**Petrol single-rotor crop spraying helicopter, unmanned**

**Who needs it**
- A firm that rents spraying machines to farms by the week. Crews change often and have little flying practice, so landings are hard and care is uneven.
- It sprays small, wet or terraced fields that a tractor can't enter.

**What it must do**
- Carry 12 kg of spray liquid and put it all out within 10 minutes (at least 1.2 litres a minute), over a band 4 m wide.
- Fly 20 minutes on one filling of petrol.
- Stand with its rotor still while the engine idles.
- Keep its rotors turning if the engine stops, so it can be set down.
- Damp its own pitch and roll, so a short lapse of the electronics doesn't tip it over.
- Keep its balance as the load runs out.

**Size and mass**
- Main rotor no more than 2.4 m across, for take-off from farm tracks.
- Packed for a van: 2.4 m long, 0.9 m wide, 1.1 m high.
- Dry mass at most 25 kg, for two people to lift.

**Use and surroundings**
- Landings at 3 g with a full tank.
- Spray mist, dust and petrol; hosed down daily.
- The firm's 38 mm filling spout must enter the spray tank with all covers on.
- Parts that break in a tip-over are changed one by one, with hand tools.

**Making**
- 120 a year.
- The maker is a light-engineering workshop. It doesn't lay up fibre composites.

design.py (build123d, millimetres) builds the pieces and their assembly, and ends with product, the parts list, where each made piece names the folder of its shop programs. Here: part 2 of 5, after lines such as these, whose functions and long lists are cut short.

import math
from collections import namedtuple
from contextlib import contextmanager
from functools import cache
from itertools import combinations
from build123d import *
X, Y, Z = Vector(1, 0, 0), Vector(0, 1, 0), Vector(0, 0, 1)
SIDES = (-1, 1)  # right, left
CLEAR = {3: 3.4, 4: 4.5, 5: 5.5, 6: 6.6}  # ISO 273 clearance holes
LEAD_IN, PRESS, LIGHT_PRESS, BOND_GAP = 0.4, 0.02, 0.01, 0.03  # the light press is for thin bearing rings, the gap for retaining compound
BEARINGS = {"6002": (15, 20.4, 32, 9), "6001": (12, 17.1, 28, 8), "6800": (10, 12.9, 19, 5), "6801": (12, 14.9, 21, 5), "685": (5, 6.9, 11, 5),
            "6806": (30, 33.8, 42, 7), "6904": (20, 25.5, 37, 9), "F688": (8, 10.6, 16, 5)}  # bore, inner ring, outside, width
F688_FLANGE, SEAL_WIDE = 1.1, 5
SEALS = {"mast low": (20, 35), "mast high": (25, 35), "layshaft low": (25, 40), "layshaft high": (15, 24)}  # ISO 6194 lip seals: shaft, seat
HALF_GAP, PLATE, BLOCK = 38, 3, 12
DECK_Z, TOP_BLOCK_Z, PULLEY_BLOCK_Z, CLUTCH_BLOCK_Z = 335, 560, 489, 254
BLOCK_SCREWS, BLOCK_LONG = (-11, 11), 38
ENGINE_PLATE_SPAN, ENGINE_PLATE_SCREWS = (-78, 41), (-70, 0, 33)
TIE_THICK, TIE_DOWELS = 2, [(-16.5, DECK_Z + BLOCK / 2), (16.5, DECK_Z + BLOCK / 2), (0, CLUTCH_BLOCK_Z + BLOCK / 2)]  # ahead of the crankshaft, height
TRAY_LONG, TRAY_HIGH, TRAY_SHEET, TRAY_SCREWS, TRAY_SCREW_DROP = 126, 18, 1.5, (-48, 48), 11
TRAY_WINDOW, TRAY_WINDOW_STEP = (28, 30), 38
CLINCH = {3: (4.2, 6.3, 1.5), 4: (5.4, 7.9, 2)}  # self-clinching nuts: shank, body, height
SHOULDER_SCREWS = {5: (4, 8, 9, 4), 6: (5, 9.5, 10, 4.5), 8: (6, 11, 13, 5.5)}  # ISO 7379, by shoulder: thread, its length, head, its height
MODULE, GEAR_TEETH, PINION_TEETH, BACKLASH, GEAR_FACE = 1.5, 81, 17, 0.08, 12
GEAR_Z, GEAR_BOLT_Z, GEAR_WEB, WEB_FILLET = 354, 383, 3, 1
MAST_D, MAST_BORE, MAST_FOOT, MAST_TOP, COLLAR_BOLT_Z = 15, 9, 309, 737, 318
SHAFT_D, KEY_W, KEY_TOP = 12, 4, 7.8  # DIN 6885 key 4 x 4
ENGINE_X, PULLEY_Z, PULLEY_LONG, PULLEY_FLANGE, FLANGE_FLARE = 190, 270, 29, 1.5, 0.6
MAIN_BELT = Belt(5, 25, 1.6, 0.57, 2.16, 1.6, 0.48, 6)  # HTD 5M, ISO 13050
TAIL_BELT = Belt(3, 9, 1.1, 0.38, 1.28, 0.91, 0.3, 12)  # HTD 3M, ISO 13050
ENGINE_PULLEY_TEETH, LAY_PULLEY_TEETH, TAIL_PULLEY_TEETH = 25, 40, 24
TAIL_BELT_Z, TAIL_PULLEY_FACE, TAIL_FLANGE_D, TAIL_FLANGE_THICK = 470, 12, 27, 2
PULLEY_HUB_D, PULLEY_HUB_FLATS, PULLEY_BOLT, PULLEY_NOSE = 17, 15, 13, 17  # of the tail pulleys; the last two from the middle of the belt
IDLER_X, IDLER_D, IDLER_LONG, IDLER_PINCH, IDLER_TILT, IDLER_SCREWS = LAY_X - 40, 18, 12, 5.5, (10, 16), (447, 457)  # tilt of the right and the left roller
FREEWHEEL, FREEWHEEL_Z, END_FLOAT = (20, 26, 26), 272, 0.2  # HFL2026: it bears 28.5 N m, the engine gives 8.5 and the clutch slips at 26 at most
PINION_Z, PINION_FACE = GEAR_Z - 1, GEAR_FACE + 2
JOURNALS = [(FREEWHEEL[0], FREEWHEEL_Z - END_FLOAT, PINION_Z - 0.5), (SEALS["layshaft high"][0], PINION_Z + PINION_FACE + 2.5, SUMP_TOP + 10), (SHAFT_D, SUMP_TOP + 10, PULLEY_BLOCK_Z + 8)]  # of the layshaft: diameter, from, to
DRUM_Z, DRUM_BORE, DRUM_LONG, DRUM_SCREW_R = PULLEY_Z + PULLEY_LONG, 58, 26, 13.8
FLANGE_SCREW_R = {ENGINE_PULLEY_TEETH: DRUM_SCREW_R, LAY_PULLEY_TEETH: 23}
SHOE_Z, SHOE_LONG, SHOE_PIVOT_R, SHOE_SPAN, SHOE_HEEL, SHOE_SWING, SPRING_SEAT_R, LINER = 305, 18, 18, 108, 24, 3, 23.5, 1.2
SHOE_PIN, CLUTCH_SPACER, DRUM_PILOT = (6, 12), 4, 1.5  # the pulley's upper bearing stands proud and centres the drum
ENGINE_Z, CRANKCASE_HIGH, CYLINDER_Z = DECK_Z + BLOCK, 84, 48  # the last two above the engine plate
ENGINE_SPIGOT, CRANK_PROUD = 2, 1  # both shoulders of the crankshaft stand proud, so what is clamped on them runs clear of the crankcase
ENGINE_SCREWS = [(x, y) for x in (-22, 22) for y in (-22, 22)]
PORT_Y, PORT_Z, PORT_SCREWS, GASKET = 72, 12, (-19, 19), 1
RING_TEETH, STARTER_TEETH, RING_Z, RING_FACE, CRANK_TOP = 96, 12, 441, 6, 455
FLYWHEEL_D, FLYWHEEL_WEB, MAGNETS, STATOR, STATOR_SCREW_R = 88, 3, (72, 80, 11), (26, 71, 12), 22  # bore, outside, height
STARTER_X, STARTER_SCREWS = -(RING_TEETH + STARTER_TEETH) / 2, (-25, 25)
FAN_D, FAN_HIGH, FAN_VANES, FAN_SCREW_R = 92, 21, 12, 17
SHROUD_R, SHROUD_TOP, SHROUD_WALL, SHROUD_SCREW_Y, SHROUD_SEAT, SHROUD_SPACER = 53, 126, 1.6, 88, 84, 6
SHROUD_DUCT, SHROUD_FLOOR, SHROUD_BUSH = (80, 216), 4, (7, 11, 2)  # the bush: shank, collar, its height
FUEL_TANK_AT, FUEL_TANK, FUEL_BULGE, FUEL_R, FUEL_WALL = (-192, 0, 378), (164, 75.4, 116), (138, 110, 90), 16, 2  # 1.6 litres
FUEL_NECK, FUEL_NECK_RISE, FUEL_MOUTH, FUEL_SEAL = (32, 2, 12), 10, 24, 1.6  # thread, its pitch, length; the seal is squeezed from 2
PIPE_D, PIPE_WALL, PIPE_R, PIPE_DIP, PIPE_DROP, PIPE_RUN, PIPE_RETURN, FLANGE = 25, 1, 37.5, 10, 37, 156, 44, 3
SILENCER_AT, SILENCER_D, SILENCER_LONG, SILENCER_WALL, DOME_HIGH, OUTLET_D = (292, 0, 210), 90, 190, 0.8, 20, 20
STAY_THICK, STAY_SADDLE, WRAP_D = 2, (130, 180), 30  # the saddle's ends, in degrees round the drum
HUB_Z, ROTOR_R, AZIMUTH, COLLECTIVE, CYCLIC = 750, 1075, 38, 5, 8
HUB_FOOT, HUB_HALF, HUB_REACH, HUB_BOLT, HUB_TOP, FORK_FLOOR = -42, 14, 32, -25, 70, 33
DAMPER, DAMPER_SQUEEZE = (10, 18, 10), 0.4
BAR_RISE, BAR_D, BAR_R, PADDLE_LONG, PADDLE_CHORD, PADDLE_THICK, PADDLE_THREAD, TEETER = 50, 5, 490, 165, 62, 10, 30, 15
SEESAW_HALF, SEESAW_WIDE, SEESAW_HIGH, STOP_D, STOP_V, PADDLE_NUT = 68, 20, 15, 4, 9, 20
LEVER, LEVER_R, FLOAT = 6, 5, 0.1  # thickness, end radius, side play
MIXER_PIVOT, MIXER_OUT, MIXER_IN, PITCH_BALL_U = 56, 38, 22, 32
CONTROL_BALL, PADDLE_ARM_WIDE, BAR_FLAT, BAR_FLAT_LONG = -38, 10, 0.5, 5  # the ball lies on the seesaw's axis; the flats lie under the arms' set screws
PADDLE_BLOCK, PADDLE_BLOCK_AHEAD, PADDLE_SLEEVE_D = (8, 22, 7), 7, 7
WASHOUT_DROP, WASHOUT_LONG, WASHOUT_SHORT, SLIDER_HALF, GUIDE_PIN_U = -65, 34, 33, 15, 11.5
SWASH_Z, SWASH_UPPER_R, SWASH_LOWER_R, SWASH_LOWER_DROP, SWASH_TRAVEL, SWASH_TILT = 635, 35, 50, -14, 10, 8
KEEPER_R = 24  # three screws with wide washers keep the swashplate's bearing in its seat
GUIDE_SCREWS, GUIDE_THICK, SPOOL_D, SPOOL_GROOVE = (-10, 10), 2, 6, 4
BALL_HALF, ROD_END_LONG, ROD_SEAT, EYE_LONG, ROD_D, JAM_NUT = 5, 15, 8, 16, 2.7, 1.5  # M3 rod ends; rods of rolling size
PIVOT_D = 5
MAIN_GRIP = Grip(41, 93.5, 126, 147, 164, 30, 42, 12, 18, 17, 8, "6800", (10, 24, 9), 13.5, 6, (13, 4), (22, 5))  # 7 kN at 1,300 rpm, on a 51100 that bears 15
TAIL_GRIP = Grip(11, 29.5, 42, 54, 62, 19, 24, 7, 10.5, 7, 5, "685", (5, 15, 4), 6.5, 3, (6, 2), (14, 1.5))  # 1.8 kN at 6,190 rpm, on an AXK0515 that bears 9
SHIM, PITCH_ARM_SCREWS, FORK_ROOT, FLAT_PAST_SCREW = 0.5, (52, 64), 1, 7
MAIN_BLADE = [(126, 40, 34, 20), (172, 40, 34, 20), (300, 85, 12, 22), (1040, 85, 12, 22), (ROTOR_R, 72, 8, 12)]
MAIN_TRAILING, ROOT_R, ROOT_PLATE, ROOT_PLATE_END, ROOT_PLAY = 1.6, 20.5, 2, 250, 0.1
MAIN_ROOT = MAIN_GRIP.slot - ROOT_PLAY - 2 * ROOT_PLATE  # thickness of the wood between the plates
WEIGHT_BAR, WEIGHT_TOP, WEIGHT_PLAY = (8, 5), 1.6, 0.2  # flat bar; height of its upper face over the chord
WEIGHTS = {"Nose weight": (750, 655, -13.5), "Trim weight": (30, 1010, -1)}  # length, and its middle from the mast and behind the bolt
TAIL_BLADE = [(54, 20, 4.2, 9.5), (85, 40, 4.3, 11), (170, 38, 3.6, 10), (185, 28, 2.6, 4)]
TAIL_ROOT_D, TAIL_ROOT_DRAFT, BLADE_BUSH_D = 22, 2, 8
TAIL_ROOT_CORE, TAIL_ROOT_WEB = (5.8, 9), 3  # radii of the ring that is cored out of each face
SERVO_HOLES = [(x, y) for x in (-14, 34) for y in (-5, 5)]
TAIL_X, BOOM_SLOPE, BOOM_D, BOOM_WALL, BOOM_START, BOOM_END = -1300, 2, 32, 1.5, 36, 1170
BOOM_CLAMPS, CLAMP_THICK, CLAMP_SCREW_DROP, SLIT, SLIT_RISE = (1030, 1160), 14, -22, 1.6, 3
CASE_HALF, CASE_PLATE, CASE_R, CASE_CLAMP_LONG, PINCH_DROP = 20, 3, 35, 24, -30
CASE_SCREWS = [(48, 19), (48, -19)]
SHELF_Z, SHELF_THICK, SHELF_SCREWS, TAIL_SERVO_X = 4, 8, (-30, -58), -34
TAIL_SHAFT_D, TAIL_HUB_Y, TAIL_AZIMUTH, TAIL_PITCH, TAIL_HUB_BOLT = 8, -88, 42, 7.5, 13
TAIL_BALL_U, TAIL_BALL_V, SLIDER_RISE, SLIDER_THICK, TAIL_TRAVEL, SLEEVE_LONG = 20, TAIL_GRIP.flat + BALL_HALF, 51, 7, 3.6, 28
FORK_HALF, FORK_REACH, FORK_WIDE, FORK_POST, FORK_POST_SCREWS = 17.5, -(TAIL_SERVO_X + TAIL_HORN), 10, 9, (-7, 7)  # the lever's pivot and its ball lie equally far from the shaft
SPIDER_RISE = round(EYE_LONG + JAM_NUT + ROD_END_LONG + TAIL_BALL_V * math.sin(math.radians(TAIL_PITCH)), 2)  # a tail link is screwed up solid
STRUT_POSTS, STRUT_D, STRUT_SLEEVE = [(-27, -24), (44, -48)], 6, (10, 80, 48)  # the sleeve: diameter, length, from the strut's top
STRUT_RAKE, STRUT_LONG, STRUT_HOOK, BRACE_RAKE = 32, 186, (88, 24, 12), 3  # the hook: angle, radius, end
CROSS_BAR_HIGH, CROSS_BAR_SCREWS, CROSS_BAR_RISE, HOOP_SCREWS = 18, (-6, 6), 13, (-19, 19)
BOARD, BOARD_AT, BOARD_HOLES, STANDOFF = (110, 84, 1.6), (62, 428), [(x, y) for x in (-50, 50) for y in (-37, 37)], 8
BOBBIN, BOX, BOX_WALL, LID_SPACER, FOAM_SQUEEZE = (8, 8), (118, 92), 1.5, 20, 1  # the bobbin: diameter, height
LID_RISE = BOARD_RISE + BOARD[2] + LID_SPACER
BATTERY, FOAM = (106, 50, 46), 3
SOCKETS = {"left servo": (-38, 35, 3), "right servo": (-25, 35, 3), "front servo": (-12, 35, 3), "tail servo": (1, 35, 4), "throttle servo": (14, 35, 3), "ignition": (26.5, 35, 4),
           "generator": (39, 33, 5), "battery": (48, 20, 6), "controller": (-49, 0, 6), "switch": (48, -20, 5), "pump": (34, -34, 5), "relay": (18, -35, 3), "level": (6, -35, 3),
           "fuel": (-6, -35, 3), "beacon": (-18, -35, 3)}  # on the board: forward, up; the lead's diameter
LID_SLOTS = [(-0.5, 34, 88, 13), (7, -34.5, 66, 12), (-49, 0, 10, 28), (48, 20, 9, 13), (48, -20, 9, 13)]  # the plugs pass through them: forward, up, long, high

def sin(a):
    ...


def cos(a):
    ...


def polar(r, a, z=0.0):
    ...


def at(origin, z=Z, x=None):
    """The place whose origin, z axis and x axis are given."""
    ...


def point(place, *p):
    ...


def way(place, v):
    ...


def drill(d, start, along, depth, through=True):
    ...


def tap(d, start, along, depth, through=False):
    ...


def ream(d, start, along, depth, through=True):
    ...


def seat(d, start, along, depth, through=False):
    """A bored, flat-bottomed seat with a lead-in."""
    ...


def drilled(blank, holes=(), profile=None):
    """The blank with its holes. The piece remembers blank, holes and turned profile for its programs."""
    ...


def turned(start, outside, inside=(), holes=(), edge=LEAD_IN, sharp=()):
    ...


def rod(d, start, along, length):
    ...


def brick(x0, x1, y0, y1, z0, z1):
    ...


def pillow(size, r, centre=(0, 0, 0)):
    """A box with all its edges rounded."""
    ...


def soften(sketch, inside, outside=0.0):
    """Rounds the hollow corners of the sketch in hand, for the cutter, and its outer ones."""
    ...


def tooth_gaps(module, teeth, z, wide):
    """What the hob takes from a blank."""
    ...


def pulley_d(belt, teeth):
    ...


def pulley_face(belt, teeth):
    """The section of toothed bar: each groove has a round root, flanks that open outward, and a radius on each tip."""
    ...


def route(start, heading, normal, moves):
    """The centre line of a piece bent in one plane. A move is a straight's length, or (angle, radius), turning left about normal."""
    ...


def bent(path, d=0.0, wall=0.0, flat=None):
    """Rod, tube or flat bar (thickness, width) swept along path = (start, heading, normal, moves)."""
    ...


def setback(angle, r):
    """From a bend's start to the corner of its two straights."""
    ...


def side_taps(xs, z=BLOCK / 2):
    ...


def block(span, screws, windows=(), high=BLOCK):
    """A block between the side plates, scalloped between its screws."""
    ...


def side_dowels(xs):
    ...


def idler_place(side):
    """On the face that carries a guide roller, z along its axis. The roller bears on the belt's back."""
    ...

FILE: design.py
def make_idler_block():
    """Its two rollers lean inward, so they draw the tail belt's strands together and turn them up along the boom; x is across the frame, y up from the belt."""
    screws = [z - TAIL_BELT_Z for z in IDLER_SCREWS]
    low, high = screws[0] - 5, screws[1] + 5
    faces = [[(p.Y, p.Z - TAIL_BELT_Z) for p in (point(idler_place(s), 0, y, 0) for y in (6, -6))] for s in SIDES]
    right, left = faces
    with BuildPart() as bar:
        with BuildSketch() as outline:
            Polygon((-HALF_GAP, low), (-24, low), (-18, low + 9), (18, low + 9), (24, low), (HALF_GAP, low), (HALF_GAP, high), (28, high), *left, (0, high - 3), *right, (-28, high), (-HALF_GAP, high), align=None)
            soften(outline, 4.2)
        extrude(amount=5, both=True)
    holes = [tap(4, (s * HALF_GAP, z, 0), -s * X, 9) for s in SIDES for z in screws]
    for s in SIDES:
        p, down = idler_place(s).position, way(idler_place(s), -Z)
        holes.append(tap(4, (p.Y, p.Z - TAIL_BELT_Z, 0), (down.Y, down.Z, 0), 9))
    return drilled(bar.part, holes)


def make_engine_plate():
    holes = [seat(32, (0, 0, BLOCK), -Z, BLOCK, True), *(drill(CLEAR[5], (x, y, BLOCK), -Z, BLOCK) for x, y in ENGINE_SCREWS)]
    holes += [tap(4, (STARTER_X, y, BLOCK), -Z, BLOCK, True) for y in STARTER_SCREWS]
    return drilled(block(ENGINE_PLATE_SPAN, ENGINE_PLATE_SCREWS[1:], [(STARTER_X + 2, 38, 30)]), holes + side_taps(ENGINE_PLATE_SCREWS) + side_dowels([x for x, _ in TIE_DOWELS[:2]]))


def make_cross_bar():
    with BuildPart() as bar:
        with BuildSketch():
            RectangleRounded(22, 2 * HALF_GAP, 2)
            RectangleRounded(14, 26, 5, mode=Mode.SUBTRACT)
        extrude(amount=CROSS_BAR_HIGH)
    return drilled(bar.part, [*(tap(5, (0, y, CROSS_BAR_HIGH), -Z, CROSS_BAR_HIGH, True) for y in HOOP_SCREWS), *side_taps(CROSS_BAR_SCREWS, CROSS_BAR_RISE)])


def make_boom_clamp():
    """A slit ring on a bar; x is across the frame, y up."""
    ring = BOOM_D / 2 + 5
    with BuildPart() as clamp:
        with BuildSketch() as outline:
            Circle(ring)
            with Locations((0, CLAMP_SCREW_DROP)):
                Rectangle(2 * HALF_GAP, 14)
            with Locations((15, -4)):
                Rectangle(30, 32)
            soften(outline, 4.5)
            with Locations((25, SLIT_RISE)):
                Rectangle(24, SLIT, mode=Mode.SUBTRACT)
        extrude(amount=CLAMP_THICK / 2, both=True)
    pinch = [drill(CLEAR[4], (24, 12, 0), -Y, 12 - SLIT_RISE - SLIT / 2), tap(4, (24, SLIT_RISE - SLIT / 2, 0), -Y, 13)]
    return drilled(clamp.part, [seat(BOOM_D, (0, 0, CLAMP_THICK / 2), -Z, CLAMP_THICK, True), *pinch, *(tap(4, (s * HALF_GAP, CLAMP_SCREW_DROP, 0), -s * X, 10) for s in SIDES)])


def tray_path():
    r = 1.5 * TRAY_SHEET
    leg, top = TRAY_HIGH - 2 * TRAY_SHEET, 2 * HALF_GAP - 4 * TRAY_SHEET
    return (0, TRAY_SHEET / 2 - HALF_GAP, -TRAY_HIGH), Z, -X, [leg, (90, r), top, (90, r), leg]


def make_tray():
    with BuildPart() as tray:
        add(bent(tray_path(), flat=(TRAY_SHEET, TRAY_LONG)))
        with BuildSketch():
            with Locations([(0, s * (BATTERY[1] / 2 + 1)) for s in SIDES]):  # slots for a strap
                RectangleRounded(24, 4, 1)
            with GridLocations(TRAY_WINDOW_STEP, 0, 3, 1):
                RectangleRounded(*TRAY_WINDOW, 6)
        extrude(amount=-TRAY_SHEET, mode=Mode.SUBTRACT)
    return drilled(tray.part, [drill(CLINCH[3][0], (x, s * HALF_GAP, -TRAY_SCREW_DROP), -s * Y, TRAY_SHEET) for x in TRAY_SCREWS for s in SIDES])


def make_swash_guide():
    low = SWASH_Z + SWASH_LOWER_DROP - TOP_BLOCK_Z
    with BuildPart() as guide:
        with BuildSketch() as outline:
            Polygon((-16, 0), (16, 0), (16, BLOCK), (8, low - 20), (8, low + 24), (-8, low + 24), (-8, low - 20), (-16, BLOCK), align=None)
            fillet(outline.vertices(), 3)
            with Locations((0, low + 8)):
                SlotOverall(60, SPOOL_D + 0.25, rotation=90, mode=Mode.SUBTRACT)
            with Locations([(y, BLOCK / 2) for y in GUIDE_SCREWS]):
                Circle(CLEAR[3] / 2, mode=Mode.SUBTRACT)
        extrude(amount=GUIDE_THICK)
    return guide.part


def make_guide_spool():
    """Runs up and down in the guide's fork, and slides on the pin as the swashplate tilts."""
    end = SPOOL_GROOVE / 2 + 1
    return turned(-end, [(9, -SPOOL_GROOVE / 2), (SPOOL_D, SPOOL_GROOVE / 2), (9, end)], [(4.1, end)], edge=0)


def make_battery_cradle():
    """Walls round both ends; the strap passes between them."""
    long, wide = BATTERY[0] + 0.6, BATTERY[1] + 0.6
    with BuildPart() as cradle:
        with BuildSketch():
            RectangleRounded(long + 4, wide + 4, 6.3)
        extrude(amount=FOAM + 12)
        with BuildSketch(Plane.XY.offset(FOAM)):
            RectangleRounded(long, wide, 4.3)
        extrude(amount=12, mode=Mode.SUBTRACT)
        with BuildSketch(), Locations([(0, s * wide / 2) for s in SIDES]):
            Rectangle(50, 10)
        extrude(amount=FOAM + 12, mode=Mode.SUBTRACT)
    return cradle.part


def make_foam_pad():
    with BuildPart() as pad:
        with BuildSketch():
            RectangleRounded(116, 46, 3)
        extrude(amount=FOAM)
    return pad.part


def make_board_box():
    """It keeps spray and wash water off the power board, and stands on rubber bobbins."""
    high = LID_RISE - BOBBIN[1] - FOAM + FOAM_SQUEEZE
    with BuildPart() as box:
        with BuildSketch():
            RectangleRounded(*BOX, 5)
            with Locations(BOARD_HOLES):
                Circle(CLEAR[3] / 2, mode=Mode.SUBTRACT)
        extrude(amount=high)
        with BuildSketch(Plane.XY.offset(BOX_WALL)):
            RectangleRounded(*(v - 2 * BOX_WALL for v in BOX), 5 - BOX_WALL)
        extrude(amount=high, mode=Mode.SUBTRACT)
    return box.part


def make_board_lid():
    with BuildPart() as lid:
        with BuildSketch():
            RectangleRounded(*BOX, 5)
            with Locations(BOARD_HOLES):
                Circle(CLEAR[3] / 2, mode=Mode.SUBTRACT)
            for x, y, *size in LID_SLOTS:
                with Locations((x, -y)):
                    RectangleRounded(*size, 2, mode=Mode.SUBTRACT)
        extrude(amount=BOX_WALL)
    return lid.part


def make_lid_seal():
    """Closed-cell foam: it seals the box's rim and closes round each lead. The slits through which the plugs are pushed aren't drawn"""
    with BuildPart() as seal:
        with BuildSketch():
            RectangleRounded(*BOX, 5)
            for x, y, d in [*((x, y, 6.6) for x, y in BOARD_HOLES), *SOCKETS.values()]:
                with Locations((x, -y)):
                    Circle(d / 2, mode=Mode.SUBTRACT)
        extrude(amount=FOAM)
    return seal.part


def make_power_board():
    with BuildPart() as board:
        with BuildSketch():
            Rectangle(*BOARD[:2])
            with Locations(BOARD_HOLES):
                Circle(1.6, mode=Mode.SUBTRACT)
        extrude(amount=BOARD[2])
    return board.part


# ================================================================ Drive train
def make_mast():
    bolts = [ream(5, (MAST_D / 2, 0, z), -X, MAST_D) for z in (COLLAR_BOLT_Z, GEAR_BOLT_Z, HUB_Z + HUB_BOLT)]
    return turned(MAST_FOOT, [(MAST_D, MAST_TOP)], [(MAST_BORE, MAST_TOP)], bolts)


def make_lift_collar():
    """Passes the rotor's lift from the mast to the thrust bearing, which stands in its cup of grease."""
    rim = DECK_Z - COLLAR_BOLT_Z - 0.5
    return turned(-8, [(24, 5), (32, rim)], [(MAST_D + 0.02, 8), (28.6, rim)], [ream(5, (12, 0, 0), -X, 24)])


def make_main_gear():
    """Case hardened, it runs in oil: 730 MPa on the flanks at 36 N m, where 1,400 are borne. The seals run on its two hubs."""
    top, hub_top, low, hub = GEAR_FACE, GEAR_BOLT_Z - GEAR_Z + 8, SEALS["mast low"][0], SEALS["mast high"][0]
    steps = [(low, -WEB_FILLET), (low, low + 2 * WEB_FILLET, 0), (MODULE * (GEAR_TEETH + 2), top), (hub + 2 * WEB_FILLET, hub, top + WEB_FILLET), (hub, hub_top)]
    blank = turned(ENGINE_Z - GEAR_Z, steps, [(MAST_D + 0.02, hub_top)])
    with BuildPart() as gear:
        add(blank)
        with BuildSketch(Plane.XY.offset(top)):
            Circle(54.5)
            Circle(15, mode=Mode.SUBTRACT)
        extrude(amount=GEAR_WEB - GEAR_FACE, mode=Mode.SUBTRACT)
        corners = gear.edges(Select.LAST).filter_by_position(Axis.Z, GEAR_WEB, GEAR_WEB)
        with BuildSketch(), PolarLocations(34, 6):
            Circle(14)
        extrude(amount=GEAR_FACE, mode=Mode.SUBTRACT)
        square = gear.part
        fillet(corners, WEB_FILLET)
    part = drilled(gear.part - tooth_gaps(MODULE, GEAR_TEETH, 0, GEAR_FACE), [ream(5, (hub / 2, 0, GEAR_BOLT_Z - GEAR_Z), -X, hub)], blank.profile)
    part.blank = square
    return part


def make_layshaft():
    """The pinion is cut on the shaft."""
    (low_d, foot, run_out), (seal_d, land, neck), (_, _, top) = JOURNALS
    steps = [(low_d, run_out), (low_d, low_d + 1, PINION_Z), (MODULE * (PINION_TEETH + 2), PINION_Z + PINION_FACE), (20, seal_d, land), (seal_d, neck), (SHAFT_D, top)]
    blank = turned(foot, steps, holes=[tap(6, (0, 0, foot), Z, 14), ream(3, (SHAFT_D / 2, 0, TAIL_BELT_Z + PULLEY_BOLT), -X, SHAFT_D)])
    return drilled(blank.blank - tooth_gaps(MODULE, PINION_TEETH, PINION_Z, PINION_FACE), blank.holes, blank.profile)


def make_seal_sleeve():
    """Pressed on under the pinion, it rests on the bearing, and the lower seal runs on it."""
    long = PINION_Z - ENGINE_Z
    return turned(0, [(SEALS["layshaft low"][0], long)], [(FREEWHEEL[0] - PRESS, long)], edge=0.6)


def main_pulley(teeth, holes):
    """Cut from toothed bar; z = 0 is the underside of its flange."""
    with BuildPart() as pulley:
        extrude(pulley_face(MAIN_BELT, teeth).moved(Pos(0, 0, PULLEY_FLANGE)), amount=PULLEY_LONG - PULLEY_FLANGE, dir=Z)
    return drilled(pulley.part, holes + [tap(3, p + Z * PULLEY_FLANGE, Z, 7) for p in flange_screws(teeth)])


def flange_screws(teeth):
    return [polar(FLANGE_SCREW_R[teeth], 120 * k) for k in range(3)]


def make_engine_pulley():
    _, _, outside, wide = BEARINGS["6801"]
    screws = [tap(3, polar(DRUM_SCREW_R, 90 * k, PULLEY_LONG), -Z, 7) for k in range(4)]
    seats = [seat(outside - PRESS, (0, 0, PULLEY_LONG), -Z, wide - DRUM_PILOT), seat(outside - PRESS, (0, 0, PULLEY_FLANGE), Z, wide - PULLEY_FLANGE), drill(18, (0, 0, PULLEY_LONG), -Z, PULLEY_LONG - wide)]
    return main_pulley(ENGINE_PULLEY_TEETH, seats + screws)


def make_layshaft_pulley():
    """It is left solid, since the freewheel's thin cup takes its strength from the wall round it."""
    return main_pulley(LAY_PULLEY_TEETH, [seat(FREEWHEEL[1] - 0.04, (0, 0, PULLEY_LONG), -Z, PULLEY_LONG - PULLEY_FLANGE, True)])


def belt_flange(rim, outside, bore, thick, holes=()):
    """Its upper face falls away outside the pulley's rim, to lead the belt in."""
    return turned(0, [(outside, thick - FLANGE_FLARE), (outside, rim, thick)], [(bore, thick)], holes, edge=0)


def main_flange(teeth, bore):
    rim = pulley_d(MAIN_BELT, teeth)
    return belt_flange(round(rim), round(rim + 6), bore, PULLEY_FLANGE, [drill(CLEAR[3], p, Z, PULLEY_FLANGE) for p in flange_screws(teeth)])


def make_engine_flange():
    return main_flange(ENGINE_PULLEY_TEETH, BEARINGS["6801"][2] + 0.02)


def make_layshaft_flange():
    return main_flange(LAY_PULLEY_TEETH, 36)


def tail_pulley(shaft, nose, foot, top):
    """Cut from toothed bar, with a seat for a flange at each side and a cross bolt through its hub; z = 0 is the middle of the belt."""
    half = TAIL_PULLEY_FACE / 2
    with BuildPart() as pulley:
        extrude(pulley_face(TAIL_BELT, TAIL_PULLEY_TEETH), amount=half, both=True)
        add(rod(PULLEY_HUB_D, (0, 0, -half - TAIL_FLANGE_THICK), Z, TAIL_PULLEY_FACE + 2 * TAIL_FLANGE_THICK))
        with BuildSketch():
            Circle(PULLEY_HUB_D / 2 - 0.2)
            Rectangle(PULLEY_HUB_FLATS, PULLEY_HUB_D, mode=Mode.INTERSECT)
        extrude(amount=PULLEY_NOSE)
        add(rod(nose, (0, 0, foot), Z, top - foot))
    return drilled(pulley.part, [ream(shaft + 0.02, (0, 0, top), -Z, top - foot), ream(3, (PULLEY_HUB_FLATS / 2, 0, PULLEY_BOLT), -X, PULLEY_HUB_FLATS)])


def make_front_tail_pulley():
    return tail_pulley(SHAFT_D, 14.6, -TAIL_PULLEY_FACE / 2 - TAIL_FLANGE_THICK, PULLEY_BLOCK_Z - TAIL_BELT_Z - END_FLOAT)


def make_rear_tail_pulley():
    """Its two noses keep the tail shaft between the bearings, with a little end float."""
    half = CASE_HALF - F688_FLANGE - END_FLOAT
    return tail_pulley(TAIL_SHAFT_D, 10.4, -half, half)


def make_tail_flange():
    return belt_flange(round(pulley_d(TAIL_BELT, TAIL_PULLEY_TEETH)), TAIL_FLANGE_D, PULLEY_HUB_D - 0.07, TAIL_FLANGE_THICK)


def shaft_spacer(long):
    return turned(0, [(14.6, long)], [(SHAFT_D + 0.2, long)])


def make_short_spacer():
    return shaft_spacer(CLUTCH_SPACER)


def make_pulley_spacer():
    return shaft_spacer(PULLEY_LONG + DRUM_PILOT - 2 * BEARINGS["6801"][3])


def make_long_spacer():
    long = ENGINE_Z - BEARINGS["6904"][3] - FREEWHEEL_Z - FREEWHEEL[2] - END_FLOAT
    return turned(0, [(23, long)], [(FREEWHEEL[0] + 0.2, long)])


def make_layshaft_washer():
    """It carries the freewheel, which is left free to turn on it."""
    return turned(0, [(25, 3)], [(CLEAR[6], 3)])


def make_end_washer():
    return turned(0, [(16.5, 3)], [(CLEAR[6], 3)])


def make_clutch_drum():
    screws = [drill(CLEAR[3], polar(DRUM_SCREW_R, 90 * k, 0), Z, 3) for k in range(4)]
    return turned(0, [(DRUM_BORE + 4, DRUM_LONG)], [(BEARINGS["6801"][2] + 0.02, 3), (DRUM_BORE, DRUM_LONG)], screws)


def make_clutch_liner():
    long = DRUM_LONG - 4
    return turned(0, [(DRUM_BORE - 0.1, long)], [(DRUM_BORE - 2 * LINER, long)])


def keyed(part, z0, z1):
    with BuildPart() as hub:
        add(part.blank)
        add(brick(0, KEY_TOP, -KEY_W / 2, KEY_W / 2, z0, z1), mode=Mode.SUBTRACT)
    return drilled(hub.part, part.holes, part.profile)


def make_clutch_hub():
    """z = 0 is the face on which the shoes lie."""
    foot, top = DRUM_Z + DRUM_PILOT + CLUTCH_SPACER - SHOE_Z - SHOE_LONG, ENGINE_Z - ENGINE_SPIGOT - CRANK_PROUD - SHOE_Z - SHOE_LONG
    thread_d, plate, *_ = SHOULDER_SCREWS[SHOE_PIN[0]]
    pivots = [tap(thread_d, polar(SHOE_PIVOT_R, 60 + 120 * k, plate), -Z, plate, True) for k in range(3)]
    return keyed(turned(foot, [(20, 0), (51, plate), (20, top)], [(SHAFT_D + 0.02, top)], pivots), foot, top)


def make_clutch_shoe():
    """A leading shoe; the three carry 12 to 16 N m at 9,900 rpm. Its pivot lies on +x; the garter spring lies in the step at z = 0, against the hub."""
    outer, (pin, shank) = DRUM_BORE / 2 - LINER - 0.01, SHOE_PIN
    with BuildPart() as shoe:
        for r, high in ((outer, SHOE_LONG - 3.2), (SPRING_SEAT_R, SHOE_LONG)):
            with BuildSketch(Plane.XY.offset(SHOE_LONG - high)):
                Circle(r)
                Circle(11, mode=Mode.SUBTRACT)
                Polygon((0, 0), *(tuple(polar(60, SHOE_HEEL - SHOE_SPAN * f))[:2] for f in (1, 0.5, 0)), align=None, mode=Mode.INTERSECT)
                with Locations(Rot(0, 0, SHOE_HEEL - 10) * Pos(0.93 * r + 5, 0)):  # the heel is backed off, since it swings out as the toe lets go
                    Rectangle(10, 40, mode=Mode.SUBTRACT)
            extrude(amount=high)
    return drilled(shoe.part, [ream(pin + 0.03, (SHOE_PIVOT_R, 0, SHOE_LONG), -Z, SHOE_LONG), drill(10.5, (SHOE_PIVOT_R, 0, SHOE_LONG), -Z, SHOE_LONG - shank + 0.2, False)])


def make_ring_gear():
    """The steel flywheel, with the starter's teeth on its rim and the generator's magnets in its skirt. It brings the crankshaft to 6.5e-4 kg m2, enough to idle at 2,500 rpm."""
    foot, top = ENGINE_Z + CRANKCASE_HIGH + CRANK_PROUD - RING_Z, CRANK_TOP - RING_Z
    blank = turned(foot, [(FLYWHEEL_D, 0), (RING_TEETH + 2, RING_FACE), (24, top)], [(SHAFT_D + 0.02, top)])
    with BuildPart() as wheel:
        add(blank)
        add(ring(24, MAGNETS[1] + 0.1, RING_FACE - FLYWHEEL_WEB - foot, foot), mode=Mode.SUBTRACT)
    holes = [tap(3, polar(FAN_SCREW_R, 120 * k, RING_FACE), -Z, FLYWHEEL_WEB, True) for k in range(3)]
    part = drilled(keyed(drilled(wheel.part), foot, top) - tooth_gaps(1, RING_TEETH, 0, RING_FACE), holes, blank.profile)
    part.blank = wheel.part
    return part


def make_fan():
    with BuildPart() as fan:
        with BuildSketch():
            Circle(FAN_D / 2)
            Circle(12.2, mode=Mode.SUBTRACT)
            with PolarLocations(FAN_SCREW_R, 3):
                Circle(CLEAR[3] / 2, mode=Mode.SUBTRACT)
        extrude(amount=2)
        with BuildSketch(), PolarLocations(34, FAN_VANES):
            SlotOverall(24, 2, rotation=-30)
        extrude(amount=FAN_HIGH)
    return fan.part


def make_fan_shroud():
    """Takes the fan's air out to both cylinders and down between their fins."""
    w, duct, foot = SHROUD_WALL, SHROUD_DUCT, SHROUD_SEAT + SHROUD_SPACER
    with BuildPart() as shroud:
        with BuildSketch(Plane.XY.offset(SHROUD_TOP)):
            Circle(SHROUD_R)
        extrude(amount=-24)
        with BuildSketch(Plane.XY.offset(SHROUD_TOP)):
            RectangleRounded(*duct, 5)
        extrude(amount=SHROUD_SEAT - SHROUD_TOP)
        with BuildSketch(Plane.XY.offset(SHROUD_TOP - w)):
            Circle(SHROUD_R - w)
            RectangleRounded(duct[0] - 2 * w, duct[1] - 2 * w, 5 - w)
        extrude(amount=-60, mode=Mode.SUBTRACT)
        with BuildSketch(Plane.XY.offset(SHROUD_SEAT)), GridLocations(duct[0] - w, 146, 2, 2):
            Rectangle(w, 58)
        extrude(amount=-40)
        add(rod(58, (0, 0, SHROUD_TOP - w), Z, w), mode=Mode.SUBTRACT)
        for s in SIDES:
            add(rod(SHROUD_BUSH[1] + 4, (0, s * SHROUD_SCREW_Y, foot), Z, SHROUD_TOP - foot))
            add(rod(SHROUD_BUSH[1] + 0.6, (0, s * SHROUD_SCREW_Y, foot + SHROUD_FLOOR), Z, 50), mode=Mode.SUBTRACT)
            add(rod(SHROUD_BUSH[0] + 0.3, (0, s * SHROUD_SCREW_Y, foot), Z, SHROUD_FLOOR), mode=Mode.SUBTRACT)
    return shroud.part


def make_shroud_spacer():
    """Keeps the nylon shroud off the hot cylinder, and the heat shield off the pump's bracket."""
    return turned(0, [(12, SHROUD_SPACER)], [(CLEAR[4], SHROUD_SPACER)])


def make_shroud_bush():
    """Keeps the hot screw off the shroud; its shank takes the screw's load, so the nylon doesn't creep."""
    shank, collar, high = SHROUD_BUSH
    return turned(0, [(shank, SHROUD_FLOOR), (collar, SHROUD_FLOOR + high)], [(CLEAR[4], SHROUD_FLOOR + high)])


def fuel_tank_body(sink):
    """A slab that stands between the side plates and bulges through their windows; the neck is on the right."""
    with BuildPart() as body:
        for size in (FUEL_TANK, FUEL_BULGE):
            add(pillow([v - 2 * sink for v in size], (FUEL_R if size == FUEL_BULGE else 9) - sink))
        if sink:  # the wall keeps its thickness round the creases
            flats = [f for f in body.faces().filter_by(Axis.Y) if f.inner_wires()]
            fillet([e for f in flats for e in f.inner_wires()[0].edges()], sink)
    return body.part


def make_fuel_tank():
    return drilled(fuel_tank_body(0) - fuel_tank_body(FUEL_WALL), [drill(FUEL_MOUTH, (0, -FUEL_BULGE[1] / 2, FUEL_NECK_RISE), Y, FUEL_WALL + 1)])


# ================================================================ Exhaust
def header_path():
    return (0, 0, 0), -Z, -Y, [PIPE_DROP, (90 - PIPE_DIP, PIPE_R), PIPE_RUN, (-180, PIPE_R), PIPE_RETURN]


def make_header():
    return bent(header_path(), PIPE_D, PIPE_WALL)


def header_wrap():
    """It covers the header from under the flange to short of the drum."""
    start, heading, normal, (drop, *loop, back) = header_path()
    return bent((Vector(start) + heading * 12, heading, normal, [drop - 12, *loop, back - 30]), WRAP_D, (WRAP_D - PIPE_D) / 2 - 0.02)


def make_silencer_stay():
    """Welded to the drum and screwed to the engine's lower block, it takes the drum's weight and shaking off the headers"""
    centre, z, r = Vector(SILENCER_AT[0], SILENCER_AT[2]), CLUTCH_BLOCK_Z + BLOCK / 2, SILENCER_D / 2 + 0.05
    upper, lower = (tuple(centre + polar(r - 1, a))[:2] for a in STAY_SADDLE)
    with BuildPart() as stay:
        with BuildSketch() as outline:
            Polygon((ENGINE_X - 17, z + 6), (ENGINE_X - 17, z - 7), lower, upper, (ENGINE_X + 17, z + 6), align=None)
            fillet([v for v in outline.vertices() if v.X < ENGINE_X + 20], 5)
            with Locations(centre):
                Circle(r, mode=Mode.SUBTRACT)
            with Locations([(ENGINE_X + x, z) for x in BLOCK_SCREWS]):
                Circle(CLEAR[4] / 2, mode=Mode.SUBTRACT)
            SlotCenterPoint((ENGINE_X + 38, z - 17), (ENGINE_X + 49, z - 23), 16, mode=Mode.SUBTRACT)
        extrude(amount=STAY_THICK)
    return stay.part


def port_flange(bore, thick):
    with BuildPart() as flange:
        with BuildSketch():
            Circle(PIPE_D / 2 + 4)
            SlotCenterToCenter(2 * PORT_SCREWS[1], 14, rotation=90)
            Circle(bore / 2, mode=Mode.SUBTRACT)
            with Locations([(0, y) for y in PORT_SCREWS]):
                Circle(CLEAR[5] / 2, mode=Mode.SUBTRACT)
        extrude(amount=thick)
    return flange.part


def make_header_flange():
    return port_flange(PIPE_D + 0.2, FLANGE)


def silencer_place():
    """z across the helicopter, x out along the pipes that enter it."""
    return at(SILENCER_AT, Y, (cos(PIPE_DIP), 0, -sin(PIPE_DIP)))


def make_silencer_shell():
    end = route(*header_path()) @ 1 + Vector(ENGINE_X, 0, ENGINE_Z + PORT_Z)
    offset = round(point(silencer_place().inverse(), end).Y, 2)
    with BuildPart() as shell:
        with BuildSketch():
            Circle(SILENCER_D / 2)
            Circle(SILENCER_D / 2 - SILENCER_WALL, mode=Mode.SUBTRACT)
        extrude(amount=SILENCER_LONG / 2, both=True)
    return drilled(shell.part, [seat(PIPE_D + 0.2, (SILENCER_D / 2 + 1, offset, s * PORT_Y), -X, 14, True) for s in SIDES])


def silencer_end(hole):
    """A spun dome; z = 0 is the outside of its flat crown."""
    r, t, knee = SILENCER_D / 2, SILENCER_WALL, SILENCER_D / 2 - DOME_HIGH
    with BuildPart() as dome:
        with BuildSketch(Plane.XZ):
            with BuildLine():
                Polyline((knee, 0), (hole / 2, 0), (hole / 2, t), (knee, t))
                RadiusArc((knee, t), (r - t, DOME_HIGH), t - DOME_HIGH)
                Line((r - t, DOME_HIGH), (r, DOME_HIGH))
                RadiusArc((r, DOME_HIGH), (knee, 0), DOME_HIGH)
            make_face()
        revolve(axis=Axis.Z)
    return dome.part


def make_silencer_cap():
    return silencer_end(0)


def make_silencer_outlet_cap():
    return silencer_end(OUTLET_D + 0.2)


def make_tail_pipe():
    """It reaches to the middle of the drum, so the gas has to turn twice"""
    with BuildPart() as pipe:
        with BuildSketch():
            Circle(OUTLET_D / 2)
            Circle(OUTLET_D / 2 - 1, mode=Mode.SUBTRACT)
        extrude(amount=130)
    return pipe.part


# ================================================================ Swashplate, rotor head and blades
def make_swash_upper_ring():
    """Turns with the mast. z = 0 is the centre of its spherical bearing, EGLM-15."""
    bore, ring, _, wide = BEARINGS["6806"]
    face, shoulder = SWASH_UPPER_R - BALL_HALF, SWASH_LOWER_DROP + 5
    blank = turned(shoulder - wide, [(bore - BOND_GAP, shoulder), (ring - 0.8, -4.5), (2 * face + 3, 4.5)], [(23, -4.5), (26 - 2 * PRESS, 4.5)])
    with BuildPart() as swash:
        add(blank)
        with BuildSketch(Plane.XY.offset(-20)) as star:
            Circle(18)
            Rectangle(2 * face, 9)
            Rectangle(9, 2 * face)
            soften(star, 4.5)
        extrude(amount=30, mode=Mode.INTERSECT)
    return drilled(swash.part, [tap(3, polar(face, 90 * k), polar(-1, 90 * k), 7) for k in range(4)], blank.profile)


def make_swash_lower_ring():
    """Three lugs for the servo rods, a fourth for the guide pin."""
    _, _, outside, wide = BEARINGS["6806"]
    face = SWASH_LOWER_R - BALL_HALF
    with BuildPart() as swash:
        with BuildSketch(Plane.XY.offset(-5)) as star:
            Circle(outside / 2 + 4)
            with PolarLocations(face / 2, 3):
                Rectangle(face, 9)
            with Locations((-18, 0)):
                Rectangle(36, 10)
            soften(star, 4.5)
        extrude(amount=10)
    holes = [seat(outside - PRESS, (0, 0, 5), -Z, wide), seat(outside - 4, (0, 0, 5 - wide), -Z, 10 - wide, True), ream(4 - PRESS, (-36, 0, 0), X, 9, False)]
    for k in range(3):
        holes += [tap(3, polar(face, 120 * k), polar(-1, 120 * k), 7), tap(3, polar(KEEPER_R, 120 * k, 5), -Z, 10, True)]
    return drilled(swash.part, holes)

def make_washout_slider():
    with BuildPart() as slider:
        with BuildSketch(Plane.XY.offset(-7)):
            RectangleRounded(32, 2 * SLIDER_HALF, 8)
        extrude(amount=14)
    holes = [seat(MAST_D + 0.08, (0, 0, 7), -Z, 14, True), *(drill(3.2, (s * GUIDE_PIN_U, 0, 7), -Z, 14) for s in SIDES)]
    return drilled(slider.part, holes + [tap(3, (0, s * SLIDER_HALF, 0), -s * Y, SLIDER_HALF - MAST_D / 2 + 0.3, True) for s in SIDES])


def lever(start, end):
    with BuildPart() as bar:
        with BuildSketch(), Locations(((start + end) / 2, 0)):
            SlotCenterToCenter(end - start, 2 * LEVER_R)
        extrude(amount=LEVER)
    return bar.part


def make_washout_arm():
    """The boss on its long end carries the radius link on the rotor's middle plane."""
    high = SLIDER_HALF + LEVER - LEVER / 2
    with BuildPart() as arm:
        add(lever(-WASHOUT_SHORT, WASHOUT_LONG))
        add(rod(2 * LEVER_R, (WASHOUT_LONG, 0, 0), Z, high))
    return drilled(arm.part, [ream(PIVOT_D, (0, 0, LEVER), -Z, LEVER), tap(3, (-WASHOUT_SHORT, 0, LEVER), -Z, LEVER, True), tap(3, (WASHOUT_LONG, 0, high), -Z, 7)])


def make_mixing_lever():
    taps = [tap(3, (MIXER_PIVOT - v, 0, LEVER), -Z, LEVER, True) for v in (MIXER_OUT, MIXER_IN)]
    return drilled(lever(0, MIXER_PIVOT - MIXER_IN), [ream(PIVOT_D, (0, 0, LEVER), -Z, LEVER), *taps])


def make_pivot_bush():
    """A screw clamps it; a lever rocks on it."""
    long = LEVER + 2 * FLOAT
    return turned(0, [(PIVOT_D - 0.06, long), (8, long + 0.8)], [(3.1, long + 0.8)], edge=0.2)


def make_link_eye():
    """The pinned end of a radius link."""
    with BuildPart() as eye:
        with BuildSketch(Plane.XY.offset(-LEVER / 2)) as outline:
            Circle(LEVER_R)
            with Locations((EYE_LONG / 2, 0)):
                Rectangle(EYE_LONG, 7)
            soften(outline, 4.5)
        extrude(amount=LEVER)
    return drilled(eye.part, [ream(PIVOT_D, (0, 0, LEVER / 2), -Z, LEVER), tap(3, (EYE_LONG, 0, 0), -X, 7)])


STOP_RISE = BAR_RISE - round(((SEESAW_HIGH + STOP_D) / 2 + STOP_V * sin(TEETER)) / cos(TEETER), 2)  # two pins end the seesaw's swing


def make_rotor_hub():
    """A barrel for the mast, a cross barrel for the spindle, and a fork on top for the seesaw."""
    inner, outer, neck = SEESAW_WIDE / 2 + FLOAT, SEESAW_WIDE / 2 + FLOAT + LEVER, 16
    half = [(neck, HUB_FOOT), (neck, -13), (HUB_REACH, -13), (HUB_REACH, 13), (outer, 13), (outer, HUB_TOP), (inner, HUB_TOP), (inner, FORK_FLOOR)]
    with BuildPart() as hub:
        with BuildSketch(Plane.XZ) as side:
            Polygon(*half, *[(-u, z) for u, z in half[::-1]], align=None)
            soften(side, 5.5)
            with Locations((0, 21)):
                SlotOverall(22, 12, mode=Mode.SUBTRACT)
        extrude(amount=HUB_HALF - 1, both=True)
    holes = [seat(MAST_D + 0.02, (0, 0, HUB_FOOT), Z, MAST_TOP - HUB_Z - HUB_FOOT + 1), ream(5, (neck, 0, HUB_BOLT), -X, 2 * neck), drill(DAMPER[0] + 2, (HUB_REACH, 0, 0), -X, 2 * HUB_REACH)]
    holes += [ream(PIVOT_D, (outer, 0, BAR_RISE), -X, 2 * outer), drill(10, (outer, 0, HUB_TOP - 8), -X, 2 * outer)]
    for s in SIDES:
        holes += [seat(DAMPER[1] - DAMPER_SQUEEZE, (s * HUB_REACH, 0, 0), -s * X, DAMPER[2]), ream(3 - PRESS, (s * GUIDE_PIN_U, 0, HUB_FOOT), Z, 8, False)]
        holes += [ream(STOP_D - PRESS, (outer, s * STOP_V, STOP_RISE), -X, 2 * outer)]
    return drilled(hub.part, holes)


def spindle_half(grip):
    return grip.shoulder + grip.backing[1] + grip.thrust[2]


def spindle(grip):
    half, d = spindle_half(grip), BEARINGS[grip.bearing][0]
    return turned(-half, [(d, half)], holes=[tap(grip.screw, (0, 0, s * half), -s * Z, 2 * grip.screw + 4) for s in SIDES])


def make_main_spindle():
    return spindle(MAIN_GRIP)


def make_tail_spindle():
    return spindle(TAIL_GRIP)


def backing_ring(grip):
    """Lies on the grip's shoulder and backs the thrust bearing under its whole track."""
    bore, thick = grip.backing
    return turned(0, [(grip.thrust[1], thick)], [(bore, thick)], edge=0)


def spindle_washer(grip):
    """Backs the thrust bearing's other side."""
    outside, thick = grip.washer
    return turned(0, [(outside, thick)], [(CLEAR[grip.screw], thick)], edge=0)


def make_main_backing_ring():
    return backing_ring(MAIN_GRIP)


def make_tail_backing_ring():
    return backing_ring(TAIL_GRIP)


def make_main_spindle_washer():
    return spindle_washer(MAIN_GRIP)


def make_tail_spindle_washer():
    return spindle_washer(TAIL_GRIP)


def make_grip_spacer():
    """Stands between damper and grip, and leaves room for the paddle rod."""
    bore, between, *_ = BEARINGS[MAIN_GRIP.bearing]
    long = MAIN_GRIP.start - HUB_REACH
    return turned(0, [(between - 0.4, long)], [(bore + 0.1, long)], edge=0.2)


def blade_grip(g, taps):
    """z runs along the blade; the flat on -x carries the pitch arm; the blade lies between the cheeks. Two radial bearings, whose outer rings alone touch the waist, then the thrust bearing."""
    _, _, outside, wide = BEARINGS[g.bearing]
    flare, bore = g.fork - g.mouth / 5, outside - LIGHT_PRESS
    first, second, relief = g.start + wide, g.shoulder - SHIM - wide, outside - 1.5
    inside = [(bore, first), (relief, first + SHIM), (g.waist, second - SHIM), (relief, second), (bore, g.shoulder), (g.thrust[1] + 0.2, g.end)]
    blank = turned(g.start, [(g.barrel, flare - (g.mouth - g.barrel)), (g.barrel, g.mouth, flare), (g.mouth, g.end)], inside)
    with BuildPart() as grip:
        add(blank)
        with BuildSketch(Plane.YZ), Locations((0, g.fork + 40)):
            RectangleRounded(g.slot, 80, FORK_ROOT)
        extrude(amount=g.mouth, both=True, mode=Mode.SUBTRACT)
        for s in SIDES:
            add(brick(-g.mouth, g.mouth, s * g.cheek, s * g.mouth, g.start, g.end), mode=Mode.SUBTRACT)
        add(brick(-g.mouth, -g.flat, -g.mouth, g.mouth, g.start, max(taps) + FLAT_PAST_SCREW), mode=Mode.SUBTRACT)
    holes = [tap(3, (-g.flat, 0, u), X, g.flat - g.waist / 2 + 0.5, True) for u in taps]
    return drilled(grip.part, holes + [ream(g.bolt_d, (0, g.cheek, g.bolt), -Y, 2 * g.cheek)], blank.profile)


def make_main_grip():
    return blade_grip(MAIN_GRIP, PITCH_ARM_SCREWS)


def make_tail_grip():
    return blade_grip(TAIL_GRIP, [TAIL_BALL_U])


def make_pitch_arm():
    root, end = -MAIN_GRIP.flat, PITCH_BALL_U
    first, last = PITCH_ARM_SCREWS
    with BuildPart() as arm:
        with BuildSketch(Plane.XY.offset(-4)) as outline:
            Polygon((last + 5, root), (end + 8, root), (end, root - 10), (end, -MIXER_OUT - 4.5), (end + 10, -MIXER_OUT - 4.5), (end + 10, root - 7), (last + 5, root - 7), align=None)
            soften(outline, 2.6)
        extrude(amount=8)
    return drilled(arm.part, [tap(3, (end, -MIXER_OUT, 0), X, 10, True), *(drill(CLEAR[3], (u, root - 7, 0), Y, 7) for u in PITCH_ARM_SCREWS)])


def make_seesaw():
    _, _, outside, wide = BEARINGS["685"]
    window = MIXER_PIVOT - 6
    with BuildPart() as seesaw:
        with BuildSketch(Plane.XY.offset(-SEESAW_HIGH / 2)):
            RectangleRounded(SEESAW_WIDE, 2 * SEESAW_HALF, 2)
            SlotOverall(2 * window, 9, rotation=90, mode=Mode.SUBTRACT)
            with Locations([(s * (SEESAW_WIDE / 2 + 3), -s * 30) for s in SIDES]):  # room behind the mixing levers' screws
                RectangleRounded(10, 32, 4.5, mode=Mode.SUBTRACT)
        extrude(amount=SEESAW_HIGH)
    holes = []
    for s in SIDES:
        holes += [seat(outside - LIGHT_PRESS, (0, s * SEESAW_HALF, 0), -s * Y, wide), drill(8, (0, s * SEESAW_HALF, 0), -s * Y, SEESAW_HALF - window + 3)]
        holes += [tap(3, (s * SEESAW_WIDE / 2, v, 0), -s * X, 6.5, True) for v in (0, -s * MIXER_PIVOT)]
    return drilled(seesaw.part, holes)


def make_paddle_arm():
    """Reaches from the bar's bearing back to the seesaw's axis, so the seesaw's swing leaves the paddles' pitch alone."""
    u, near = CONTROL_BALL + BALL_HALF, -SEESAW_HALF - SHIM
    far = near - PADDLE_ARM_WIDE
    with BuildPart() as arm:
        with BuildSketch(Plane.XY.offset(-4.5)) as outline:
            Polygon((10, near), (u + 17, near), (u + 8, near + 12), (u + 8, 4.5), (u, 4.5), (u, near + 8), (u + 13, far), (10, far), align=None)
            soften(outline, 4.5)
        extrude(amount=9)
    return drilled(arm.part, [ream(BAR_D, (0, near, 0), -Y, PADDLE_ARM_WIDE), tap(3, (u, 0, 0), X, 8, True), tap(4, (10, -BAR_SCREW, 0), -X, 10 - BAR_D / 2 + 1.2, True)])


BAR_HALF, BAR_SCREW = BAR_R - PADDLE_LONG + PADDLE_THREAD, SEESAW_HALF + SHIM + PADDLE_ARM_WIDE / 2


def make_stabiliser_bar():
    with BuildPart() as bar:
        with BuildSketch():
            Circle(BAR_D / 2)
        extrude(amount=BAR_HALF, both=True)
        with Locations([(-s * BAR_D / 2, 0, s * BAR_SCREW) for s in SIDES]):
            Box(2 * BAR_FLAT, BAR_D, BAR_FLAT_LONG, mode=Mode.SUBTRACT)
    return bar.part


def aerofoil(u, chord, thick, lead, trailing):
    """A symmetric NACA section across x at u, its nose on -y."""
    shares = [1 - cos(a) for a in range(0, 91, 9)]
    half = lambda f: 5 * (thick - trailing * 0.3) * (0.2969 * math.sqrt(f) - 0.126 * f - 0.3516 * f ** 2 + 0.2843 * f ** 3 - 0.1036 * f ** 4) + trailing * f / 2
    top = [Vector(u, chord * f - lead, half(f)) for f in shares]
    points = top[::-1] + [Vector(p.X, p.Y, -p.Z) for p in top[1:]]
    return Wire([Edge.make_spline(points, parameters=list(range(len(points)))), Edge.make_line(points[-1], points[0])])


def weight_bar(name):
    with BuildPart() as bar:
        Box(WEIGHTS[name][0], *WEIGHT_BAR, align=(Align.CENTER, Align.CENTER, Align.MAX))
    return bar.part


def make_nose_weight():
    """Bonded into the blade's underside, it brings the centre of mass to 29 % of the chord, so flutter sets in above 2,000 rpm"""
    return weight_bar("Nose weight")


def make_trim_weight():
    """The two blades come from one board. On a balance, the heavier one's trim weight is shortened until they match within 0.2 g m"""
    return weight_bar("Trim weight")


def weight_place(name):
    _, u, v = WEIGHTS[name]
    return Pos(u, v, WEIGHT_TOP)


def make_main_blade():
    """Its root is round, so it folds either way about its bolt. The resin that fairs the weights' grooves isn't drawn"""
    with BuildPart() as wing:
        add(Solid.make_loft([aerofoil(*s, MAIN_TRAILING) for s in MAIN_BLADE], ruled=True))
        with BuildSketch(), Locations((MAIN_GRIP.bolt, 0)):
            Circle(ROOT_R)
            Rectangle(ROTOR_R, 200, align=(Align.MIN, Align.CENTER))
        extrude(amount=MAIN_ROOT / 2, both=True, mode=Mode.INTERSECT)
        for name, (long, *_) in WEIGHTS.items():
            with BuildSketch(Plane(weight_place(name))):
                SlotCenterToCenter(long, WEIGHT_BAR[0] + WEIGHT_PLAY)
            extrude(amount=-MAIN_ROOT, mode=Mode.SUBTRACT)
    return drilled(wing.part, [drill(MAIN_GRIP.bolt_d + 0.1, (MAIN_GRIP.bolt, 0, MAIN_ROOT / 2), -Z, MAIN_ROOT)])


def make_root_plate():
    """Bonded to each face of the wooden root, it takes the blade's pull to the bolt"""
    r, neck = ROOT_R - 1.5, MAIN_BLADE[1][0]
    with BuildPart() as plate:
        with BuildSketch() as outline:
            Polygon((MAIN_GRIP.bolt, -r), (neck, -r), (ROOT_PLATE_END, -12), (ROOT_PLATE_END, 16), (neck, r), (MAIN_GRIP.bolt, r), align=None)
            fillet(outline.vertices().group_by(Axis.X)[-1], 6)
            with Locations((MAIN_GRIP.bolt, 0)):
                Circle(r)
        extrude(amount=ROOT_PLATE)
    return drilled(plate.part, [ream(MAIN_GRIP.bolt_d, (MAIN_GRIP.bolt, 0, ROOT_PLATE), -Z, ROOT_PLATE)])


def make_tail_blade():
    """Moulded in glass-filled nylon. The flat, round root lies on both lands of each cheek; 1 kN bears on the bush with 19 MPa."""
    half, rim = (TAIL_GRIP.slot - ROOT_PLAY) / 2, TAIL_ROOT_D / 2
    face, (hub, wall) = rim - half * math.tan(math.radians(TAIL_ROOT_DRAFT)), TAIL_ROOT_CORE
    with BuildPart() as wing:
        add(Solid.make_loft([aerofoil(*s, 1.0) for s in TAIL_BLADE], ruled=True))
        with BuildSketch(Plane.XZ), Locations((TAIL_GRIP.bolt, 0)):
            Polygon((0, -half), (0, half), (-face, half), (-rim, 0), (-face, -half), align=None)
        revolve(axis=Axis((TAIL_GRIP.bolt, 0, 0), Z))
        with BuildSketch(Plane.XZ), Locations((TAIL_GRIP.bolt, 0)):
            Polygon((hub, TAIL_ROOT_WEB / 2), (wall, TAIL_ROOT_WEB / 2), (wall + rim - face, half), (hub - rim + face, half), align=None)
            mirror(about=Plane.XZ)
        revolve(axis=Axis((TAIL_GRIP.bolt, 0, 0), Z), mode=Mode.SUBTRACT)
    return drilled(wing.part, [drill(BLADE_BUSH_D - 0.06, (TAIL_GRIP.bolt, 0, half), -Z, 2 * half)])


def make_blade_bush():
    """A little shorter than the tail blade's root, so the cheeks squeeze the blade."""
    half = TAIL_GRIP.slot / 2 - ROOT_PLAY - 0.05
    return turned(-half, [(BLADE_BUSH_D, half)], [(TAIL_GRIP.bolt_d + 0.02, half)], edge=0.3)


def make_paddle():
    stations = [(0, PADDLE_CHORD - 20, PADDLE_THICK, 12), (35, PADDLE_CHORD, PADDLE_THICK, 16), (PADDLE_LONG - 15, PADDLE_CHORD, PADDLE_THICK - 2, 16), (PADDLE_LONG, PADDLE_CHORD - 14, 5, 9)]
    long, wide, _ = PADDLE_BLOCK
    with BuildPart() as paddle:
        add(Solid.make_loft([aerofoil(*s, 1.0) for s in stations], ruled=True))
        add(brick(PADDLE_NUT, PADDLE_NUT + long + 0.2, -PADDLE_BLOCK_AHEAD - 0.1, wide - PADDLE_BLOCK_AHEAD + 0.1, -PADDLE_THICK, PADDLE_THICK), mode=Mode.SUBTRACT)
    return drilled(paddle.part, [drill(PADDLE_SLEEVE_D + 0.2, (0, 0, 0), X, PADDLE_NUT + 1, False), drill(BAR_D + 0.2, (0, 0, 0), X, PADDLE_THREAD + 2, False)])


def make_paddle_block():
    """Bonded across the paddle, it takes its pull at 4 MPa and holds its pitch; z is the bar"""
    long, wide, thick = PADDLE_BLOCK
    with BuildPart() as nut_block:
        with BuildSketch(), Locations((wide / 2 - PADDLE_BLOCK_AHEAD, 0)):
            RectangleRounded(wide, thick, 0.5)
        extrude(amount=long)
    return drilled(nut_block.part, [tap(BAR_D, (0, 0, long), -Z, long, True)])


def make_paddle_sleeve():
    """The lock nut jams it against the block, metal on metal, so no nylon lies in the clamp"""
    return turned(-SHIM, [(PADDLE_SLEEVE_D, PADDLE_NUT)], [(BAR_D + 0.1, PADDLE_NUT)], edge=0.2)


ROD_THREAD = 10
RODS = {"Servo rod": 72, "Mixer rod": 150, "Pitch rod": 31, "Paddle rod": 102, "Radius rod": 32, "Tail servo rod": 21, "Throttle rod": 67}


def link_rod(name):
    long = RODS[name]
    return turned(0, [(3, ROD_THREAD), (ROD_D, long - ROD_THREAD), (3, long)], edge=0)


def make_servo_rod():
    return link_rod("Servo rod")


def make_mixer_rod():
    return link_rod("Mixer rod")


def make_pitch_rod():
    return link_rod("Pitch rod")


def make_paddle_rod():
    return link_rod("Paddle rod")


def make_radius_rod():
    return link_rod("Radius rod")


def make_tail_servo_rod():
    return link_rod("Tail servo rod")


def make_throttle_rod():
    return link_rod("Throttle rod")


# ================================================================ Boom and tail rotor
def tube(d, wall, long):
    with BuildPart() as piece:
        with BuildSketch():
            Circle(d / 2)
            Circle(d / 2 - wall, mode=Mode.SUBTRACT)
        extrude(amount=long)
    return piece.part


def make_boom():
    return tube(BOOM_D, BOOM_WALL, BOOM_END - BOOM_START)


def make_tail_clamp():
    """x across the boom, y up, z forward along it."""
    with BuildPart() as clamp:
        with BuildSketch() as outline:
            RectangleRounded(2 * CASE_HALF, 48, 2)
            with Locations((0, -28)):
                Rectangle(20, 14)
            soften(outline, 3.2)
            with Locations((0, -25)):
                Rectangle(SLIT, 24, mode=Mode.SUBTRACT)
        extrude(amount=CASE_CLAMP_LONG)
    middle = CASE_CLAMP_LONG / 2
    holes = [seat(BOOM_D, (0, 0, CASE_CLAMP_LONG), -Z, CASE_CLAMP_LONG, True), drill(CLEAR[4], (-10, PINCH_DROP, middle), X, 10 - SLIT / 2), tap(4, (10, PINCH_DROP, middle), -X, 10 - SLIT / 2, True)]
    return drilled(clamp.part, holes + [tap(3, (s * CASE_HALF, y, x - BOOM_START), -s * X, 8) for x, y in CASE_SCREWS for s in SIDES])


def case_screws():
    return CASE_SCREWS + STRUT_POSTS + [(x, SHELF_Z + SHELF_THICK / 2) for x in SHELF_SCREWS]


def make_tail_plate():
    with BuildPart() as plate:
        with BuildSketch() as outline:
            Polygon((56, 25), (-10, 25), (-64, 14), (-64, 2), (-33, -30), (16, -32), (38, -54), (50, -54), (56, -36), align=None)
            fillet(outline.vertices(), 4)
            Circle(CASE_R)
            with Locations(case_screws() + [(FORK_REACH, z) for z in FORK_POST_SCREWS]):
                Circle(CLEAR[3] / 2, mode=Mode.SUBTRACT)
            with Locations((BOOM_START + CASE_CLAMP_LONG / 2, PINCH_DROP)):  # lets the pinch screw through
                Circle(4.2, mode=Mode.SUBTRACT)
            with Locations((0, 22), (0, -22), (-22, -8)):
                Circle(6.5, mode=Mode.SUBTRACT)
        extrude(amount=CASE_PLATE)
    return drilled(plate.part, [ream(BEARINGS["F688"][2] - LIGHT_PRESS, (0, 0, CASE_PLATE), -Z, CASE_PLATE)])


def make_servo_shelf():
    """Carries the tail servo, whose output stands over the origin, and ties the plates together."""
    with BuildPart() as shelf:
        with BuildSketch(), Locations((-10, 0)):
            RectangleRounded(57, 2 * CASE_HALF, 3)
            RectangleRounded(40.6, 20.6, 1.6, mode=Mode.SUBTRACT)
        extrude(amount=SHELF_THICK)
    holes = [tap(3, (-x, y, SHELF_THICK), -Z, SHELF_THICK, True) for x, y in SERVO_HOLES]
    return drilled(shelf.part, holes + [tap(3, (x - TAIL_SERVO_X, s * CASE_HALF, SHELF_THICK / 2), -s * Y, CASE_HALF - 10.3, True) for x in SHELF_SCREWS for s in SIDES])


def make_strut_post():
    holes = [tap(3, (0, 0, s * CASE_HALF), -s * Z, 8) for s in SIDES] + [ream(STRUT_D, (6, 0, 0), -X, 12)]
    return turned(-CASE_HALF, [(12, CASE_HALF)], holes=holes)


def strut_path():
    (x, z), heading = STRUT_POSTS[1], Vector(-sin(STRUT_RAKE), 0, -cos(STRUT_RAKE))
    angle, r, end = STRUT_HOOK
    return Vector(x, 0, z) - heading * 6, heading, Y, [STRUT_LONG, (angle, r), end]


def brace_path():
    """Its end turns to lie along the strut, just above the hook."""
    (x, z), heading = STRUT_POSTS[0], Vector(-sin(BRACE_RAKE), 0, -cos(BRACE_RAKE))
    start, (foot, along, *_) = Vector(x, 0, z) - heading * 6, strut_path()
    side, between = Y.cross(along), STRUT_RAKE - BRACE_RAKE
    corner, r = ((start - foot).dot(side) - STRUT_D) / sin(between), STRUT_HOOK[1]
    return start, heading, Y, [corner - setback(between, r), (between, r), 14]


def make_tail_strut():
    return bent(strut_path(), STRUT_D)


def make_tail_brace():
    return bent(brace_path(), STRUT_D)


TAIL_SHAFT_SPAN = (4.5, CASE_HALF + 5 - TAIL_HUB_Y)  # from the blade plane


def make_tail_shaft():
    return turned(TAIL_SHAFT_SPAN[0], [(TAIL_SHAFT_D, TAIL_SHAFT_SPAN[1])], holes=[ream(3, (0, TAIL_SHAFT_D / 2, z), -Y, TAIL_SHAFT_D) for z in (TAIL_HUB_BOLT, PULLEY_BOLT - TAIL_HUB_Y)])


def make_tail_hub():
    half, top = TAIL_GRIP.start - SHIM, 20
    with BuildPart() as hub:
        with BuildSketch(Plane.XY.offset(-9)):
            RectangleRounded(2 * half, 16, 4)
        extrude(amount=top + 9)
    holes = [ream(TAIL_SHAFT_D, (0, 0, top), -Z, top - TAIL_SHAFT_SPAN[0], False), ream(5, (half, 0, 0), -X, 2 * half), ream(3, (0, 8, TAIL_HUB_BOLT), -Y, 16)]
    return drilled(hub.part, holes + [tap(4, (0, 0, -9), Z, 7.7, True)])


SPIDER_FACE = round(TAIL_BALL_V * cos(TAIL_PITCH) - LEVER / 2 - FLOAT, 1)


SLEEVE_COLLAR = SLIDER_RISE - SLIDER_THICK / 2 + BEARINGS["6800"][3] - SPIDER_RISE  # from the spider's middle
